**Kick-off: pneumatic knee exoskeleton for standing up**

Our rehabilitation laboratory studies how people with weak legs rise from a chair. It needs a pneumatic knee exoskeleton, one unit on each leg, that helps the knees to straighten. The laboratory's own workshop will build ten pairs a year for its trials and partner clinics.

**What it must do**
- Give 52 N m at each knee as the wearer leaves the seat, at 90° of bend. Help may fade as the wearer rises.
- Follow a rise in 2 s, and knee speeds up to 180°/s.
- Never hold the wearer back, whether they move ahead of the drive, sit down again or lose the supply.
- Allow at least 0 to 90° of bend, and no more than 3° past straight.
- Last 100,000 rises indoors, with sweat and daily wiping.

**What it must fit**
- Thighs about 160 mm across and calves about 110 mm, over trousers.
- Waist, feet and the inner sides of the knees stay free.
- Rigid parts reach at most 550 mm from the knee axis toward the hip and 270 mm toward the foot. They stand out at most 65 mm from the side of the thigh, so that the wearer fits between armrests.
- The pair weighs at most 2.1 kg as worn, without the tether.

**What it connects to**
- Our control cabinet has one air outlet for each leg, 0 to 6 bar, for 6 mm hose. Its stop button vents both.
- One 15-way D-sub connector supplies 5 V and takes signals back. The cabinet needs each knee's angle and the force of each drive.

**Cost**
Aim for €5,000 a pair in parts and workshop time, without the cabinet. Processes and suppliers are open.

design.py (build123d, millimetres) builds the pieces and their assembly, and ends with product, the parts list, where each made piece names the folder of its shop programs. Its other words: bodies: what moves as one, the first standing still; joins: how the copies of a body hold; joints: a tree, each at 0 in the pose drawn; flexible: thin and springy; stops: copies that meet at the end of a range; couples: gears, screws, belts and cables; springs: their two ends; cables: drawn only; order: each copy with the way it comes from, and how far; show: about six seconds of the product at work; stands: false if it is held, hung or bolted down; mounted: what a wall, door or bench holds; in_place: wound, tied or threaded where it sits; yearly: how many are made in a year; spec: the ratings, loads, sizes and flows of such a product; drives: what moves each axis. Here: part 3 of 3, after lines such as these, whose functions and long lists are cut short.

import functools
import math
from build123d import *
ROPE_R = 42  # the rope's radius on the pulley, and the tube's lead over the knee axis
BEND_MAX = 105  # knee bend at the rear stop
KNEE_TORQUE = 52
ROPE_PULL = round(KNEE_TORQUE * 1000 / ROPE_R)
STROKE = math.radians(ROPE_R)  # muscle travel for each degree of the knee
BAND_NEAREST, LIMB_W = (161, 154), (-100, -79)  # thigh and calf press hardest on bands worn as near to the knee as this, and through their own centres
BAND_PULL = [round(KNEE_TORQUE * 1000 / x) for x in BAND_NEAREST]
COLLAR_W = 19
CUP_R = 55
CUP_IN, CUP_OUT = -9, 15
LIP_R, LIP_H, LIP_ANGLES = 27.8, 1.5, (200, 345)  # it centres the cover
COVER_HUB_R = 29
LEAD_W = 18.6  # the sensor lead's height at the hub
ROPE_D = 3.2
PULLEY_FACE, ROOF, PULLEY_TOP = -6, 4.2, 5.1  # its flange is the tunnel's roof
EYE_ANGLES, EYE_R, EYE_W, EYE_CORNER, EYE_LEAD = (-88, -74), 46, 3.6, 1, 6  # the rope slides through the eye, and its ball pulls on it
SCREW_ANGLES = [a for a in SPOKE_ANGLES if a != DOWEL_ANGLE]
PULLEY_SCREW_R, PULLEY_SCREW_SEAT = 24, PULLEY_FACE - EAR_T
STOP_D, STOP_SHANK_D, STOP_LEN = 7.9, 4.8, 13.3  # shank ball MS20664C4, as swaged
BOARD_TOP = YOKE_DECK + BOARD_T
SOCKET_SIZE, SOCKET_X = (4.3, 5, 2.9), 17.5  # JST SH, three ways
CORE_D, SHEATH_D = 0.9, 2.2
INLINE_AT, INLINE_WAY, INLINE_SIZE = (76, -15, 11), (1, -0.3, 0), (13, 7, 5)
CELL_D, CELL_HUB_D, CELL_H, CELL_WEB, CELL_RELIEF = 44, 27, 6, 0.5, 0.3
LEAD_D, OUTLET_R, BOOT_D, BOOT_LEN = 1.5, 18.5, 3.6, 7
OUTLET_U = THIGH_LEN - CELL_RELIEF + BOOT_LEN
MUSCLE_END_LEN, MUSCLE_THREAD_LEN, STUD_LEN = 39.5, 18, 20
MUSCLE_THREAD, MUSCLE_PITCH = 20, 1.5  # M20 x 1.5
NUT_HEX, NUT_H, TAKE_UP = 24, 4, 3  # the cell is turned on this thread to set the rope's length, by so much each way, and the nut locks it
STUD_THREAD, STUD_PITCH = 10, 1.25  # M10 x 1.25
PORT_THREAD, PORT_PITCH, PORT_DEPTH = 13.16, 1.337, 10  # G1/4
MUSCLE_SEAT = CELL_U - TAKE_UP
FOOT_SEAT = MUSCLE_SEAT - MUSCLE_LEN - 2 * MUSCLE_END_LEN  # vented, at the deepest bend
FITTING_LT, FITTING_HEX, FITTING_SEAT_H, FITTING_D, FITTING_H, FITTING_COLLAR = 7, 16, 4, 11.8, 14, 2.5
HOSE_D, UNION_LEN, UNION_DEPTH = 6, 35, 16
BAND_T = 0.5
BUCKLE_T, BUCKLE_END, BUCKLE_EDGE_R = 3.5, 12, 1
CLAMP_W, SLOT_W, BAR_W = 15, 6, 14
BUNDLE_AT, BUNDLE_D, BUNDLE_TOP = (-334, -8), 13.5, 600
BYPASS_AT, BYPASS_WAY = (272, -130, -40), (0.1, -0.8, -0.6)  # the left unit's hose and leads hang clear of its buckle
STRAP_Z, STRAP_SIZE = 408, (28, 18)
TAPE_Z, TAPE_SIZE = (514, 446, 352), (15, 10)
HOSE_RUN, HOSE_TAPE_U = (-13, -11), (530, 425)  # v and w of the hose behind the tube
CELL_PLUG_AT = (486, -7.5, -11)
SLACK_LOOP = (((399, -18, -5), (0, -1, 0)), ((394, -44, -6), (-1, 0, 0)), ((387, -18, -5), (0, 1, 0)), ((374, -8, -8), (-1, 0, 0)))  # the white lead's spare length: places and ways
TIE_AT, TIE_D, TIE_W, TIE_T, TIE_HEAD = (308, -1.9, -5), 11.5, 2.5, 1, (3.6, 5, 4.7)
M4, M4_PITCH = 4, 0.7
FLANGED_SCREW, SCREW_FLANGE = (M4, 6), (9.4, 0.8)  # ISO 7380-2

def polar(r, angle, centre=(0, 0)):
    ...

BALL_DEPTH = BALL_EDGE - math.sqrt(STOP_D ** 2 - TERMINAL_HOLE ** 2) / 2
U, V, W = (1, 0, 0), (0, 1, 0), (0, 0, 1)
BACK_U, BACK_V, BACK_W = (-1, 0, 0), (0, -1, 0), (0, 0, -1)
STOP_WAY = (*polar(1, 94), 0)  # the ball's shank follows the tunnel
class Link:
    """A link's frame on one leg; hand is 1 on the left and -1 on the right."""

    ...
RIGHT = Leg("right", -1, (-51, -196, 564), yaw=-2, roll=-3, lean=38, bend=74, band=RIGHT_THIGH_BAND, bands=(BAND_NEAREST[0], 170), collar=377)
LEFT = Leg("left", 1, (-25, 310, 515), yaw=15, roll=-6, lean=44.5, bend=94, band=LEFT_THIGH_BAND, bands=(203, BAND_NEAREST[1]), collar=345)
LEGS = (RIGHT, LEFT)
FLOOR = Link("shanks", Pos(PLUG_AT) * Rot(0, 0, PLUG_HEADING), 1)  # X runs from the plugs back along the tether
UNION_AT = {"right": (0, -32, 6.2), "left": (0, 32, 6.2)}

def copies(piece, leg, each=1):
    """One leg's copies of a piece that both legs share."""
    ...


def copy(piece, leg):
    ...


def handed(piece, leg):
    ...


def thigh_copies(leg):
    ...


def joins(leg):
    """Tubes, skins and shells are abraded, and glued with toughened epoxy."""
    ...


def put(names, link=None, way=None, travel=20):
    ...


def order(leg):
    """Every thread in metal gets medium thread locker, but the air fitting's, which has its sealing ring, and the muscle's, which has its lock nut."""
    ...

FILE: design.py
def on_pulley(link, angle):
    return link.stop((*polar(ROPE_R, angle), 0), (*polar(1, angle + 90), 0))


def tether(leg, x, y, end):
    """From the bundle's top down to the floor and on to its plug; x, y: the place in the bundle."""
    at = (BUNDLE_AT[0] + x, BUNDLE_AT[1] + y * leg.hand)
    bypass = [leg.thigh.stop(Vector(BYPASS_AT) - (x, 0, -y), BYPASS_WAY)] if leg is LEFT else []
    return [*bypass, *(["shanks", [*at, z], [0, 0, -1]] for z in (BUNDLE_TOP, *sorted((*TAPE_Z, STRAP_Z), reverse=True), 130)), FLOOR.stop((130, 2 * y * leg.hand + x / 2, end[2] - x / 2), BACK_U), FLOOR.stop(end, BACK_U)]

def cables(leg):
    thigh, muscle = leg.thigh, leg.muscle
    hose_v, run_w = HOSE_RUN
    lead_v = hose_v + (HOSE_D + LEAD_D) / 2
    inline = [Vector(INLINE_AT) + Vector(INLINE_WAY).normalized() * side * INLINE_SIZE[0] / 2 for side in (-1, 1)]
    tied = {name: (TIE_AT[0], TIE_AT[1] + v, TIE_AT[2] + w) for name, v, w in (("hose", -1.9, -1.6), ("cell", 0.6, 2.7), ("sensor", -2.3, 2.9))}
    # Stainless wire rope 1/8 inch, 7 x 19, 7.8 kN. The muscle's thread sets it just taut at the rear stop, with the muscle vented
    rope = [*(muscle.stop((FOOT_SEAT - BALL_DEPTH - along, 0, 0), BACK_U) for along in (0, STOP_LEN - STOP_D / 2)), *(on_pulley(thigh, a) for a in (90, 110)),
            *(on_pulley(leg.shank, a) for a in (EYE_ANGLES[0] - 15, EYE_ANGLES[0])),
            *(leg.anchor.stop(Vector(ROPE_R, 0, 0) + Vector(STOP_WAY) * along, STOP_WAY) for along in (0, STOP_LEN - STOP_D / 2))]
    hose = [*(thigh.stop((MUSCLE_SEAT + MUSCLE_THREAD_LEN + out, ROPE_R, 0), U) for out in (0, FITTING_H + FITTING_COLLAR)), thigh.stop((535, ROPE_R, 0), U), thigh.stop((568, 16, -8), BACK_V),
            *(thigh.stop((u, hose_v, run_w), BACK_U) for u in (535, *HOSE_TAPE_U, 390)), thigh.stop(tied["hose"], BACK_U), thigh.stop((281, -34, -11), (-0.3, -1, -0.1)),
            *tether(leg, 0, 3.1, (UNION_LEN, *UNION_AT[leg.name][1:])), FLOOR.stop((UNION_LEN - UNION_DEPTH, *UNION_AT[leg.name][1:]), BACK_U)]
    cell_lead = [thigh.stop((OUTLET_U, ROPE_R - OUTLET_R, 0), U), thigh.stop((528, 27, 0), U), thigh.stop((549, 11, -5), BACK_V), *(thigh.stop((u, lead_v, run_w), BACK_U) for u in (HOSE_TAPE_U[0], HOSE_TAPE_U[0] - COLLAR_W)),
                 *(thigh.stop(Vector(CELL_PLUG_AT) + (side * INLINE_SIZE[0] / 2, 0, 0), BACK_U) for side in (1, -1)),
                 *(thigh.stop((u, lead_v, run_w), BACK_U) for u in (HOSE_TAPE_U[1], HOSE_TAPE_U[1] - COLLAR_W)), *(thigh.stop(*place) for place in SLACK_LOOP),
                 thigh.stop(tied["cell"], BACK_U), thigh.stop((277, -33, -7), (-0.3, -1, -0.1)),
                 *tether(leg, 4.3, 1.4, (36, 4 * leg.hand, 5))]
    sheath = [thigh.stop(inline[1], INLINE_WAY), thigh.stop((170, -42, -18), U), thigh.stop((250, -16, 0), (1, 0.3, 0.1)), thigh.stop(tied["sensor"], U), thigh.stop((320, -16, -3), BACK_V),
              thigh.stop((285, -38, -12), (-0.6, -1, -0.3)), *tether(leg, -4.3, 1.4, (36, 1.5 * leg.hand, 10))]
    cores = [{"d": CORE_D, "finish": finish, "through": [
        thigh.stop((SOCKET_X + SOCKET_SIZE[0] / 2 + 2, v, BOARD_TOP + SOCKET_SIZE[2] / 2), U), *(thigh.stop((u, *polar(0.6 * CORE_D, 90 - 120 * v, (0, LEAD_W))), U) for u in (LIP_R - 1.4, COVER_HUB_R + 2)),
        thigh.stop((CUP_R, v - 8, CUP_OUT + 2), (1, -0.35, -0.1)), thigh.stop(inline[0] + (0, v, 0), INLINE_WAY), *sheath]}
        for v, finish in zip((-1, 0, 1), ("#c8452c plastic", "#d9742e plastic", "#5a2f22 plastic"))]
    return [{"d": ROPE_D, "finish": "stainless steel", "through": rope}, {"d": HOSE_D, "finish": "#dfe3e6 plastic", "through": hose}, {"d": LEAD_D, "finish": "white plastic", "through": cell_lead},
            *cores, {"d": SHEATH_D, "finish": "#2a2a2c plastic", "through": sheath}]


def loads(leg):
    """The rated torque at a knee bent square: each limb bears in its band through its own centre, across its link and along it; and a band's whole pull on its buckle's bar."""
    thigh, shank = BAND_PULL
    limbs = (("Thigh outer skin", leg.thigh, (-shank, -thigh, 0)), ("Shank outer skin", leg.shank, (-thigh, shank, 0)))
    bars = (Link(None, at * band.plane(BAND_T + BUCKLE_T / 2).location, 1) for at, band in leg.buckles())
    return [{"joint": f"{leg.name} knee", "newton_metres": KNEE_TORQUE},
            {"on": copy("End cap", leg), "newtons": ROPE_PULL, "way": leg.thigh.way(*BACK_U)}, {"on": handed("pulley", leg), "newtons": ROPE_PULL, "way": leg.thigh.way(*U)},
            *({"on": copy(skin, leg), "newtons": round(math.hypot(*BAND_PULL)), "way": link.way(*way), "at": link.point(x, 0, w)} for (skin, link, way), x, w in zip(limbs, BAND_NEAREST, LIMB_W)),
            *({"on": copy(f"{limb} buckle", leg), "newtons": pull, "way": bar.way(*U), "at": bar.point(CLAMP_W / 2 + SLOT_W, 0, 0)} for limb, pull, bar in zip(("Thigh", "Shank"), BAND_PULL, bars))]


def thread(male, d, pitch, start, end):
    return {"male": male, "d": d, "pitch": pitch, "from": list(start), "to": list(end)}


def made(name, material, finish, **more):
    return {name: {"folder": name.lower().replace(" ", "_"), "material": material, "finish": finish, **more}}


CARBON = "#323234 plastic"
MUSCLE = "pneumatic muscle actuator DMSP-20-324N-AM-CM, 1500 N at 6 bar"
BEARINGS = {"Bearing": ("sealed full-complement ball bearing 6903-2RS, 17 x 30 x 7, 3.9 kN static", (6.2, 9.4, 3, 0.2)),
            "Small bearing": ("sealed full-complement ball bearing 6803-2RS, 17 x 26 x 5, 2.4 kN static", (3, 4.3, 1.5, 0.1))}
BEARING_PARTS = (("inner ring", "bearing steel", "ground steel"), ("outer ring", "bearing steel", "ground steel"), ("balls", "bearing steel", "ground steel"), ("seal", "rubber NBR", "black rubber"))
HOOK_TAPES = ("Thigh cuff", "Shank cuff", "Right tail", "Left tail", "Shank tail")
POTENTIOMETER = "hollow-shaft rotary potentiometer 10k, 333 degrees, 5 V"
FITTING = "push-in pneumatic fitting G1/4, 6 mm tube, straight, acetal body with sealing ring, 10 bar"
SIDES = ("Right", "Left")
MILLED = [*(f"{side} {piece}" for side in SIDES for piece in ("knee yoke", "shank spar")), *(f"{limb} {piece}" for limb in ("Thigh", "Shank") for piece in ("buckle", "clamp strip"))]
PRINTED = [f"{side} {piece}" for side in SIDES for piece in ("knee frame", "hip frame", "knee cover", "shank link", "pulley guard")]
CARBON_STOCK = {"Thigh tube": ("roll-wrapped carbon tube 48 x 47, matt, cut to length and drilled", 47.6), "Shank tube": ("roll-wrapped carbon tube 30 x 10 x 1, cut to length", 23.5),
                **{f"{limb} {side} skin": ("woven carbon sheet 0.25, cut on the bias", grams) for limb, masses in (("Thigh", (8.7, 10.1)), ("Shank", (4.6, 5.6))) for side, grams in zip(("outer", "inner"), masses)}}

product = {
    "name": "Pneumatic knee exoskeleton",
    "yearly": 10,
    "pieces": {
        **{name: entry for piece in PRINTED for name, entry in made(piece, "PA12", CARBON).items()},
        **{name: entry for piece in MILLED for name, entry in made(piece, "aluminium 7075-T6", "black anodised").items()},
        **{piece: {"bought": stock, "material": "carbon fibre", "finish": CARBON, "grams": grams} for piece, (stock, grams) in CARBON_STOCK.items()},
        **{name: entry for leg in LEGS for name, entry in made(f"{leg.name.capitalize()} pulley", "aluminium 7075-T6", "black anodised", threads=[
            thread(False, M4, M4_PITCH, *((*polar(PULLEY_SCREW_R, a), w * leg.hand) for w in (PULLEY_FACE, PULLEY_TOP))) for a in SCREW_ANGLES]).items()},
        **made("Rope terminal", "aluminium 7075-T6", "aluminium"),
        **made("Outer spacer", "aluminium 6061-T6", "aluminium"),
        **made("Inner spacer", "aluminium 6061-T6", "aluminium"),
        **made("Sensor shaft", "acetal (POM)", "white plastic"),
        **made("End cap", "aluminium 6061-T6", "black anodised"),
        **made("Muscle guide", "acetal (POM)", "white plastic"),
        **made("Sensor board", "FR4", "green"),
        **made("Stop pad", "rubber NBR", "black rubber"),
        **made("Seam wrap", "fabric", "#46484e fabric"),
        # The bands are cloth with loops on both faces
        **made("Right thigh band", "fabric", "#1e1f22 fabric"),
        **made("Left thigh band", "fabric", "#1e1f22 fabric"),
        **made("Shank band", "fabric", "#1b1b28 fabric"),
        **made("Thigh pad", "foam", "#24242c foam"),
        **made("Shank pad", "foam", "#24242c foam"),
        "Muscle head": {"bought": MUSCLE, "material": "aluminium", "finish": "aluminium", "grams": 105, "threads": [
            thread(True, MUSCLE_THREAD, MUSCLE_PITCH, (0, 0, 0), (0, 0, MUSCLE_THREAD_LEN)), thread(False, PORT_THREAD, PORT_PITCH, (0, 0, MUSCLE_THREAD_LEN), (0, 0, MUSCLE_THREAD_LEN - PORT_DEPTH))]},
        "Muscle foot": {"bought": MUSCLE, "material": "aluminium", "finish": "aluminium", "grams": 84, "threads": [thread(True, STUD_THREAD, STUD_PITCH, (0, 0, 0), (0, 0, STUD_LEN))]},
        "Muscle nut": {"bought": "thin lock nut M20 x 1.5, 24 across flats, 4 high", "material": "aluminium", "finish": "aluminium", "grams": 2,
                       "threads": [thread(False, MUSCLE_THREAD, MUSCLE_PITCH, (0, 0, 0), (0, 0, NUT_H))]},
        # The balls are swaged on, and hold the rope's full strength; each rope is proof-loaded to 3 kN
        "Rope stop": {"bought": "swage ball with single shank MS20664C4 for 1/8 inch wire rope", "material": "stainless steel", "finish": "stainless steel", "grams": 2},
        **{f"{place} hook tape": {"bought": "hook tape 50 mm, cut 110 long", "material": "fabric", "finish": "black fabric", "grams": 1.6} for place in HOOK_TAPES},
        **{f"{place} tail keeper": {"bought": "smooth polyester webbing 50 mm, 0.5 thick, sewn into a loop", "material": "fabric", "finish": "black fabric", "grams": grams}
           for place, grams in (("Right", 5.5), ("Left", 5.5), ("Shank", 4.2))},
        **{f"{side} membrane": {"bought": MUSCLE, "material": "rubber CR", "finish": "#2b4a78 rubber", "grams": 58} for side in SIDES},
        "Load cell": {"bought": "through-hole pancake load cell 2 kN, 350 ohm, 44 x 6, M20 x 1.5", "material": "aluminium", "finish": "black anodised", "grams": 18,
                      "threads": [thread(False, MUSCLE_THREAD, MUSCLE_PITCH, (0, 0, 0), (0, 0, CELL_H))]},
        "Push-in fitting": {"bought": FITTING, "material": "pom", "finish": "light grey plastic", "grams": 4, "threads": [thread(True, PORT_THREAD, PORT_PITCH, (0, 0, 0), (0, 0, -FITTING_LT))]},
        "Push-in collar": {"bought": FITTING, "material": "pom", "finish": "black plastic", "grams": 0.26},
        **{f"{size} {part}": {"bought": name, "material": material, "finish": finish, "grams": grams}
           for size, (name, masses) in BEARINGS.items() for (part, material, finish), grams in zip(BEARING_PARTS, masses)},
        "Circlip": {"bought": "shaft circlip DIN 471 17 x 1, groove 16.2 x 1.1", "material": "spring steel", "finish": "blackened spring steel", "grams": 0.8},
        "Cover screw": {"bought": "ISO7380 M3x12", "finish": "stainless steel"},
        "Cap screw": {"bought": "ISO7380 M3x5", "finish": "stainless steel"},
        "Keeper screw": {"bought": "ISO7380 M3x20", "finish": "stainless steel"},
        "Brow screw": {"bought": "ISO7380 M5x20", "finish": "stainless steel"},
        "Buckle screw": {"bought": "flanged button head screw M4 x 6, ISO 7380-2", "material": "stainless steel", "finish": "stainless steel", "grams": 1.25,
                         "threads": [thread(True, FLANGED_SCREW[0], M4_PITCH, (0, 0, 0), (0, 0, -FLANGED_SCREW[1]))]},
        "Shaft screw": {"bought": "ISO10642 M3x10", "finish": "blackened steel"},
        "Pulley screw": {"bought": "ISO10642 M4x12", "finish": "blackened steel"},
        "Pulley dowel": {"bought": "ISO2338 5x14"},
        "Potentiometer": {"bought": POTENTIOMETER, "material": "plastic", "finish": "black plastic", "grams": 0.3},
        "Potentiometer rotor": {"bought": POTENTIOMETER, "material": "plastic", "finish": "white plastic", "grams": 0.1},
        "Sensor socket": {"bought": "board socket JST SM03B-SRSS-TB, 3 ways, 1 A", "material": "plastic", "finish": "#e8e2cf plastic", "grams": 0.1},
        "Sensor plug": {"bought": "keyed plug JST SHR-03V-S, 3 ways, 1 A", "material": "plastic", "finish": "white plastic", "grams": 0.1},
        "Inline plug": {"bought": "wire-to-wire connector, 3 ways, keyed, mated pair", "material": "plastic", "finish": "white plastic", "grams": 0.6},
        "Cell plug": {"bought": "wire-to-wire connector, 4 ways, keyed, mated pair", "material": "plastic", "finish": "white plastic", "grams": 0.6},
        "Cable tie": {"bought": "cable tie 2.5 x 100, nylon, 80 N", "material": "pa66", "finish": "black plastic", "grams": 0.3, "flexible": True},
        "Collar": {"bought": "PVC tape 19 mm, three turns", "material": "PVC", "finish": "#0e0e12 glossy plastic", "grams": 1.5},
        "Cover grommet": {"bought": "rubber grommet for a 2.2 mm cable in a 4 mm hole, 1 mm wall", "material": "rubber", "finish": "black rubber", "grams": 0.1},
        "Hose tape": {"bought": "PVC tape 19 mm, wound on the hose", "material": "PVC", "finish": "black plastic", "grams": 0.4},
        "Tether strap": {"bought": "hook-and-loop cable strap 18 mm", "material": "fabric", "finish": "black fabric", "grams": 2},
        "Tether tape": {"bought": "PVC tape 10 mm, wound on the cables", "material": "PVC", "finish": "black plastic", "grams": 0.4},
        "Tether plug": {"bought": "D-sub plug, 15 ways, in a plastic hood: 5 V DC power inlet, 3 A, and signals", "material": "plastic", "finish": "grey plastic", "grams": 16},
        "Hose union": {"bought": "push-in union for 6 mm tube, 10 bar", "material": "plastic", "finish": "light grey plastic", "grams": 4},
    },
    "bodies": {"shanks": [handed("shank link", leg) for leg in LEGS], **{leg.thigh.body: thigh_copies(leg) for leg in LEGS},
               **{leg.muscle.body: [*(copy(p, leg) for p in ("Muscle foot", "Muscle guide", "Rope terminal")), copies("Rope stop", leg, 2)[1]] for leg in LEGS}},
    "joins": [join for leg in LEGS for join in joins(leg)],
    "joints": [joint for leg in LEGS for joint in (
        {"name": f"{leg.name} knee", "type": "hinge", "on": "shanks", "moves": leg.thigh.body, "at": leg.thigh.point(0, 0, 0), "axis": leg.thigh.way(0, 0, leg.hand), "range": [leg.bend - BEND_MAX, leg.bend]},
        {"name": f"{leg.name} muscle", "type": "slide", "on": leg.thigh.body, "moves": leg.muscle.body, "at": leg.muscle.point(FOOT_SEAT, 0, 0), "axis": leg.thigh.way(*U), "range": [-leg.contraction, leg.bend * STROKE]})],
    "stops": [{"joint": f"{leg.name} knee", "at": at, "between": [handed("pulley", leg), pad]} for leg in LEGS for at, pad in zip((leg.bend, leg.bend - BEND_MAX), copies("Stop pad", leg, 2))],
    # The rope only pulls: when the wearer leads, the muscle stays long, the eye slides along the rope, and the ball stays behind in its closed tunnel
    "couples": [{"follows": f"{leg.name} muscle", "drive": f"{leg.name} knee", "ratio": STROKE, "cable": True} for leg in LEGS],
    "springs": [{"copy": handed("membrane", leg), "from": [leg.thigh.body, leg.thigh.point(MUSCLE_SEAT - MUSCLE_END_LEN, ROPE_R, 0)], "to": [leg.muscle.body, leg.muscle.point(FOOT_SEAT + MUSCLE_END_LEN, 0, 0)]} for leg in LEGS],
    "drives": [{"joint": f"{leg.name} knee", "by": [copy("Muscle head", leg), copy("Muscle foot", leg)], "rated": KNEE_TORQUE, "peak": 63, "speed": 180, "brake": False} for leg in LEGS],
    # Supplies, all from the controller's cabinet, which is left out:
    #   air, 0 to 6 bar, one proportional valve (24 V, 0 to 10 V command) a muscle: hose union -> 6 mm hose -> push-in fitting -> muscle
    #   5 V, 1 mA a leg: tether plug -> dark lead, 3 cores -> inline plug -> red lead -> sensor board -> potentiometer; the wiper returns to an analogue input
    #   5 V, 15 mA a leg: tether plug -> white lead, 4 cores -> cell plug -> load cell; the bridge returns to a strain amplifier
    #   The cabinet's stop button cuts the valves' 24 V, and they vent both muscles. There is no brake or fan.
    "cables": [cable for leg in LEGS for cable in cables(leg)],
    "order": [*order(RIGHT), *order(LEFT), put(["Tether plug-1", "Hose union-1", "Hose union-2"], FLOOR, W),
              {**put(["Tether strap-1", *(f"Tether tape-{k + 1}" for k in range(len(TAPE_Z)))]), "in_place": "wound"}],
    "show": [{"move": {f"{leg.name} knee": leg.bend - (leg.bend if bend is None else bend) for leg in LEGS}, "seconds": seconds} for bend, seconds in ((100, 1.2), (100, 0.4), (5, 2), (5, 0.6), (None, 1.8))],
    "stands": False,
    "mounted": [copy("Shank band", leg) for leg in LEGS],  # no wall or bench holds it: the wearer does, by all four bands
    "spec": {"grams": 1620, "volts": 5,
             "flows": [{"of": "air", "bar": 6, "in": leg.thigh.point(MUSCLE_SEAT + MUSCLE_THREAD_LEN + 4, ROPE_R, 0), "out": leg.thigh.point(MUSCLE_SEAT - MUSCLE_END_LEN - 20, ROPE_R, 0), "bore": 3.5} for leg in LEGS],
             "loads": [load for leg in LEGS for load in loads(leg)]},
}
